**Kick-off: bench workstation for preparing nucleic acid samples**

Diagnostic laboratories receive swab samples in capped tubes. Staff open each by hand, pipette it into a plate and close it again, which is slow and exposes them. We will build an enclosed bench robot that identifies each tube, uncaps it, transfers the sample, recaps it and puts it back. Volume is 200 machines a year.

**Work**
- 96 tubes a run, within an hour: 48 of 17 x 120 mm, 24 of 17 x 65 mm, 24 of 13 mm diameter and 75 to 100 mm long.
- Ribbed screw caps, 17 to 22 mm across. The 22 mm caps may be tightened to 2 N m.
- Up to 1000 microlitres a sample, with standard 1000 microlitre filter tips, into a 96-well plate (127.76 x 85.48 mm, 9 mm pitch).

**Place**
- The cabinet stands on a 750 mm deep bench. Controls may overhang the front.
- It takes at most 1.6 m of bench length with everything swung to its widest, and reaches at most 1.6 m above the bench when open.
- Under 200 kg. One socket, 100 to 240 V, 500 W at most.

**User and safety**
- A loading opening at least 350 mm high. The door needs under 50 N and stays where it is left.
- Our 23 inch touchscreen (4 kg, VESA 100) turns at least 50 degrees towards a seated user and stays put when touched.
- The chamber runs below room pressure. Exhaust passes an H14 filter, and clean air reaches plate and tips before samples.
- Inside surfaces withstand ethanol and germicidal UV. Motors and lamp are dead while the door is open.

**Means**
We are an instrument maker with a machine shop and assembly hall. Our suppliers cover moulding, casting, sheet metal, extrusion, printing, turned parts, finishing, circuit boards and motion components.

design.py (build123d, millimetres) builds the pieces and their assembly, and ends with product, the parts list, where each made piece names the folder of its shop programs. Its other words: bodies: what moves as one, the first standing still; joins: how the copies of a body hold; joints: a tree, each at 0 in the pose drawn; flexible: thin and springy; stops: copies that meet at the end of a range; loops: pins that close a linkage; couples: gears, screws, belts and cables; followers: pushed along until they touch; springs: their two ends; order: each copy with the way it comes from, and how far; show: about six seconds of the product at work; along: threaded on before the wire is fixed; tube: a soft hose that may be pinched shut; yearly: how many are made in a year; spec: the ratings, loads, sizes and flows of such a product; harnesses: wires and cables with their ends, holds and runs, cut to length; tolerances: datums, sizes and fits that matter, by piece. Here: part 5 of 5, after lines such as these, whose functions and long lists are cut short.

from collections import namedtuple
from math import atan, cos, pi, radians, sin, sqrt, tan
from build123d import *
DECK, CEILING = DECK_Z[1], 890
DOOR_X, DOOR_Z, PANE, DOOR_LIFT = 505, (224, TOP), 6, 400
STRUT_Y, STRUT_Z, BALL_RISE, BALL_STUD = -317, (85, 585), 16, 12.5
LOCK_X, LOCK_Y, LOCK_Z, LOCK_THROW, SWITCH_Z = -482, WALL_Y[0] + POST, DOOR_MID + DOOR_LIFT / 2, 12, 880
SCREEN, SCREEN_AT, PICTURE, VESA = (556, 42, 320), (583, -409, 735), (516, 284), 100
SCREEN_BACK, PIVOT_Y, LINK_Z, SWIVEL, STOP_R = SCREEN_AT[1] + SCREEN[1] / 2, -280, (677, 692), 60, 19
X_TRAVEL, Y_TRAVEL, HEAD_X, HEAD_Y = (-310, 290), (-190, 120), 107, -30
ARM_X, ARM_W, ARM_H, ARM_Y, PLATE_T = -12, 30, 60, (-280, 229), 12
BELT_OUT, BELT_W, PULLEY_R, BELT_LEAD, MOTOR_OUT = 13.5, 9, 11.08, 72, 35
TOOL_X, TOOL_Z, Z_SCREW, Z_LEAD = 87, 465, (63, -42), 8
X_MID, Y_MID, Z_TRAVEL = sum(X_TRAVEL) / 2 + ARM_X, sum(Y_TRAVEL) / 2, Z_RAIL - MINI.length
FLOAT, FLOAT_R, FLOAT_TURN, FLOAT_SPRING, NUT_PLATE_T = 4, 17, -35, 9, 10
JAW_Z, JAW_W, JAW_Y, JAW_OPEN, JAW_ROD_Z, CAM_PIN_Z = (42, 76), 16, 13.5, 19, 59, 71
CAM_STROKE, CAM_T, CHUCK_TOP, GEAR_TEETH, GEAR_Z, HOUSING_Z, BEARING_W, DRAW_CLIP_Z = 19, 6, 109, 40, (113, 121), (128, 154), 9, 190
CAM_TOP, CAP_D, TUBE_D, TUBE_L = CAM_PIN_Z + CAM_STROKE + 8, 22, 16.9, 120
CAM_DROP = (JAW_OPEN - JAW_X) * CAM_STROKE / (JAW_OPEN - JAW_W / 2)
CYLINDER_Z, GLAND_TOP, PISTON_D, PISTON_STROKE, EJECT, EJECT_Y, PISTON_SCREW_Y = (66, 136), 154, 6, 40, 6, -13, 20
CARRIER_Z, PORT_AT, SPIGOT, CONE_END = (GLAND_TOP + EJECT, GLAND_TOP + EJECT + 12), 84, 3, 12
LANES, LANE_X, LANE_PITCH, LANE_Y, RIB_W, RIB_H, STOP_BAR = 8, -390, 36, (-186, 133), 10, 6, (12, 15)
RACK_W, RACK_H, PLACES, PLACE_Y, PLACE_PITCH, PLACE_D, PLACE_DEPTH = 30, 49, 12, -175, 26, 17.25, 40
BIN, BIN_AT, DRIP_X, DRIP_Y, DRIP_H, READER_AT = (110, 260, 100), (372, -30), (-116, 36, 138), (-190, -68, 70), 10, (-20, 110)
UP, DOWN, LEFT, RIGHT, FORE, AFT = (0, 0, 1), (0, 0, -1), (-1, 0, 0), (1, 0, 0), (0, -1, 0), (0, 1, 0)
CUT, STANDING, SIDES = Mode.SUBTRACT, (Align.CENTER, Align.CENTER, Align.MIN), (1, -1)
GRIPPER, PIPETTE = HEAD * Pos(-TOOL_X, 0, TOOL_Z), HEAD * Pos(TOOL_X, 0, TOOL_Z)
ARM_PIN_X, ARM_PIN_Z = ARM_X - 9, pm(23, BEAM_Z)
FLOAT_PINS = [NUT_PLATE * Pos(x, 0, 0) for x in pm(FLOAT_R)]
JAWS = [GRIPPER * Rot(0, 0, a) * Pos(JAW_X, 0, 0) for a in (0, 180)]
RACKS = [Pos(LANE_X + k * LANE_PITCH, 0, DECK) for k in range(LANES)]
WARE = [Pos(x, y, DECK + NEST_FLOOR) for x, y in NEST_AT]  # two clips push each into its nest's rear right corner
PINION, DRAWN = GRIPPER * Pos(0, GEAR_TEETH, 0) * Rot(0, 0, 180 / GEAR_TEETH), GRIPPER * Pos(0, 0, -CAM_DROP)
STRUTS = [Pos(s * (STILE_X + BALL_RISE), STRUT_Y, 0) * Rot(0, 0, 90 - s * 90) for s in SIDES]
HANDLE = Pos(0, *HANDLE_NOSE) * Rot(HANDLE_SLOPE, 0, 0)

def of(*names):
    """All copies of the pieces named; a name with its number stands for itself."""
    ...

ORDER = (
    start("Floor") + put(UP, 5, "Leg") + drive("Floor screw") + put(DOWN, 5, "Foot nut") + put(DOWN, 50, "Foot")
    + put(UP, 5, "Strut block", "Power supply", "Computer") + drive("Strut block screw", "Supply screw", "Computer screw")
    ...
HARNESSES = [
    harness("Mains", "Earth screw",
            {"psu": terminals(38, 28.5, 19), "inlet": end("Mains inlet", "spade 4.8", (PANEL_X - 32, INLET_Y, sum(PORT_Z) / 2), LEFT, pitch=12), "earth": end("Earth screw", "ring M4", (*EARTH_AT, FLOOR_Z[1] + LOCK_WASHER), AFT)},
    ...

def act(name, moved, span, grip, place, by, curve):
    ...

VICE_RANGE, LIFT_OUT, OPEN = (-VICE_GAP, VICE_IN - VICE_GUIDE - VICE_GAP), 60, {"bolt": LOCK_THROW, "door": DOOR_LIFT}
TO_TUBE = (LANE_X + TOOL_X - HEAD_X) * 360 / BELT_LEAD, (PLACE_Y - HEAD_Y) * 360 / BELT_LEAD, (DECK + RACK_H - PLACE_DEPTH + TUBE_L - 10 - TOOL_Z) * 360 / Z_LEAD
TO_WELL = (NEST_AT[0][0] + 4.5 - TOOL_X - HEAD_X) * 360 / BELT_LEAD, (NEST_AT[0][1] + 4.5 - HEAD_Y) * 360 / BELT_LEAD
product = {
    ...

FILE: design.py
    "couples": [
        *[couple for k, name, body in ((1, "x", "arm"), (2, "y", "head")) for couple in (
            {"follows": f"{name} idler", "drive": f"{name} motor", "between": [f"Idler wheel-{k}", f"Pulley-{k}"], "belt": f"{name.upper()} belt-1"},
            {"follows": body, "drive": f"{name} motor", "ratio": BELT_LEAD / 360, "between": [f"Belt clamp-{k}", f"Pulley-{k}"], "belt": f"{name.upper()} belt-1"})],
        *[{"follows": name, "drive": f"{name} screw", "ratio": Z_LEAD / 360, "between": [f"Z nut-{k}", f"Z lead screw-{k}"], "starts": 4} for k, name in ((1, "pipette"), (2, "gripper"))],
        {"follows": "piston", "drive": "piston screw", "ratio": 2 / 360, "between": of("Piston nut", "Piston lead screw")},
        {"follows": "right jaw", "drive": "clamp screw", "ratio": 2 / 360, "between": of("Right clamp nut", "Clamp lead screw")},
        {"follows": "left jaw", "drive": "clamp screw", "ratio": 2 / 360, "between": of("Left clamp nut", "Clamp lead screw"), "left": True},
        {"follows": "spindle", "drive": "pinion", "ratio": -1, "between": of("Spindle", "Pinion")}],
    "loops": [{"type": "slot", "between": ["cam", f"{side} finger"], "at": tuple((jaw * Pos(0, 0, CAM_PIN_Z)).position), "axis": AFT, "along": (s * (JAW_OPEN - JAW_W / 2), 0, -CAM_STROKE)}
              for side, jaw, s in zip(("right", "left"), JAWS, SIDES)],
    "followers": [{"joint": "plunger", "between": of("Grip plunger", "Thrust bearing"), "toward": 1}, {"joint": "ejector", "between": of("Ejector rod", "Carrier"), "toward": -1}],
    "springs": [
        *[{"copy": f"Gas spring rod-{k}", "from": ["frame", tuple((strut * Pos(0, 0, STRUT_Z[0])).position)], "to": ["door", tuple((strut * Pos(0, 0, STRUT_Z[1])).position)]} for k, strut in enumerate(STRUTS, 1)],
        {"copy": "Grip spring-1", "from": ["spindle", tuple((GRIPPER * Pos(0, 0, HOUSING_Z[1] + 4)).position)], "to": ["cam", tuple((DRAWN * Pos(0, 0, DRAW_CLIP_Z)).position)]},
        *[{"copy": f"Float spring-{k}", "from": ["gripper", tuple(seat.position)], "to": ["float", tuple((seat * Pos(0, 0, FLOAT_SPRING)).position)]} for k, seat in enumerate(FLOAT_PINS, 1)],
        {"copy": "Ejector spring-1", "from": ["pipette", tuple((PIPETTE * Pos(0, EJECT_Y, CYLINDER_Z[1])).position)], "to": ["ejector", tuple((PIPETTE * Pos(0, EJECT_Y, CARRIER_Z[0] - 3)).position)]}],
    "harnesses": HARNESSES,
    "order": ORDER,
    "show": [
        {"light": True, "seconds": 0.2}, {"move": {"bolt": LOCK_THROW}, "seconds": 0.2}, {"move": {"door": DOOR_LIFT}, "seconds": 0.8},
        {"move": {"x motor": TO_TUBE[0], "y motor": TO_TUBE[1], "cam": -CAM_DROP}, "seconds": 1}, {"move": {"gripper screw": TO_TUBE[2], "pinion": 360}, "seconds": 0.6},
        {"move": {"cam": 0}, "seconds": 0.3}, {"move": {"gripper screw": TO_TUBE[2] + 60 * 360 / Z_LEAD, "tube": 60}, "seconds": 0.5}, {"move": {"gripper screw": TO_TUBE[2], "tube": 0}, "seconds": 0.4},
        {"move": {"gripper screw": TO_TUBE[2] - 2 * 360 / Z_LEAD, "float": 2}, "seconds": 0.1}, {"move": {"cam": -CAM_DROP, "float": 0}, "seconds": 0.2},
        {"move": {"gripper screw": 0, "clamp screw": 1440}, "seconds": 0.4}, {"move": {"x motor": TO_WELL[0], "y motor": TO_WELL[1], "piston screw": 7200}, "seconds": 0.9},
        {"move": {"pipette screw": -5400}, "seconds": 0.4}, {"move": {"piston screw": 0, "screen": 20}, "seconds": 0.5}],
    "tolerances": {name: {"features": [{"at": [ARM_PIN_X, ARM_Y[1] + y, z], "position": 0.05} for z in ARM_PIN_Z]} for name, y in (("X plate", 5), ("Arm", -5))},  # one jig plate reams both
    "spec": {
        "size": [None, None, 1050], "volts": 230, "watts": 400,  # the screen and the handle stand out from the body's 1100 x 680
        "mates": [["Nest-1", "SBS nest"], ["Rack-1", "tube 15 hole"], ["Narrow rack-1", "13x75 hole"], ["Tip cone-1", "tip cone 1000"], ["Screen plate-1", "VESA 100"]],
        "wetted": of("Tip", "Sample tube", "Deep-well plate"), "meets": ["water", "ethanol"], "range_c": [19, 25],
        "work": [{"drive": name, "by": "motor", "out": out, "travel": travel, "newtons": newtons, "rated": rated} for name, out, travel, newtons, rated in (
            ("x motor", "arm", X_TRAVEL[1] - X_TRAVEL[0], 40, 1200), ("y motor", "head", Y_TRAVEL[1] - Y_TRAVEL[0], 40, 1200), ("pipette screw", "pipette", Z_TRAVEL, 40, 550),
            ("gripper screw", "gripper", Z_TRAVEL, 40, 550), ("piston screw", "piston", PISTON_STROKE + EJECT, 40, 280), ("clamp screw", "right jaw", VICE_RANGE[1] - VICE_RANGE[0], 200, 650),
            ("cam", "right finger", JAW_OPEN - JAW_W / 2, 170, 450), ("pinion", "spindle", 360, 2000, 3000))],
        "acts": [
            act("sash", "door", (0, DOOR_LIFT), "Handle bar", HANDLE, ["Gas spring rod-1", "Gas spring rod-2", "friction sleeves"], [[0, 27], [10, 23], [DOOR_LIFT, 38]]),
            act("drawer", "rack", (0, LANE_Y[1] - LANE_Y[0]), "Rack-1", RACKS[0] * Pos(0, PLACE_Y - 45, 28), ["Magnet-1", of("Rack-1", "Deck")], [[0, 8], [3, 2], [LANE_Y[1] - LANE_Y[0], 1.5]]),
            act("tube from hole", "tube", (0, PLACE_DEPTH + 5), "Sample tube", RACKS[0] * Pos(0, PLACE_Y, TUBE_L), [], [[0, 0.2], [PLACE_DEPTH + 5, 0.2]]),
            act("plate in nest", "plate", (0, LIFT_OUT), "Deep-well plate", WARE[0] * Pos(0, 0, 30), ["Nest clip-1", "Nest clip-2"], [[0, 5], [5, 1], [LIFT_OUT, 1]]),
            act("plate in nest", "tips", (0, LIFT_OUT), "Tip rack", WARE[1] * Pos(0, 0, 70), ["Nest clip-3", "Nest clip-4"], [[0, 5], [5, 1.1], [LIFT_OUT, 1.1]]),
            act("lift", "bin", (0, LIFT_OUT), "Tip bin", Pos(BIN_AT[0], BIN_AT[1] - BIN[1] / 2, DECK + BIN[2] - 10), [], [[0, 8], [LIFT_OUT, 8]]),
            act("swivel the screen", "screen", (0, SWIVEL), "Touchscreen", Pos(SCREEN_AT) * Pos(SCREEN[0] / 2 - 12, 0, SCREEN[2] / 2 - 12), ["Disc spring-1", of("Friction washer", "Screen link")], [[0, 8], [3, 6], [SWIVEL, 6]])]},
}
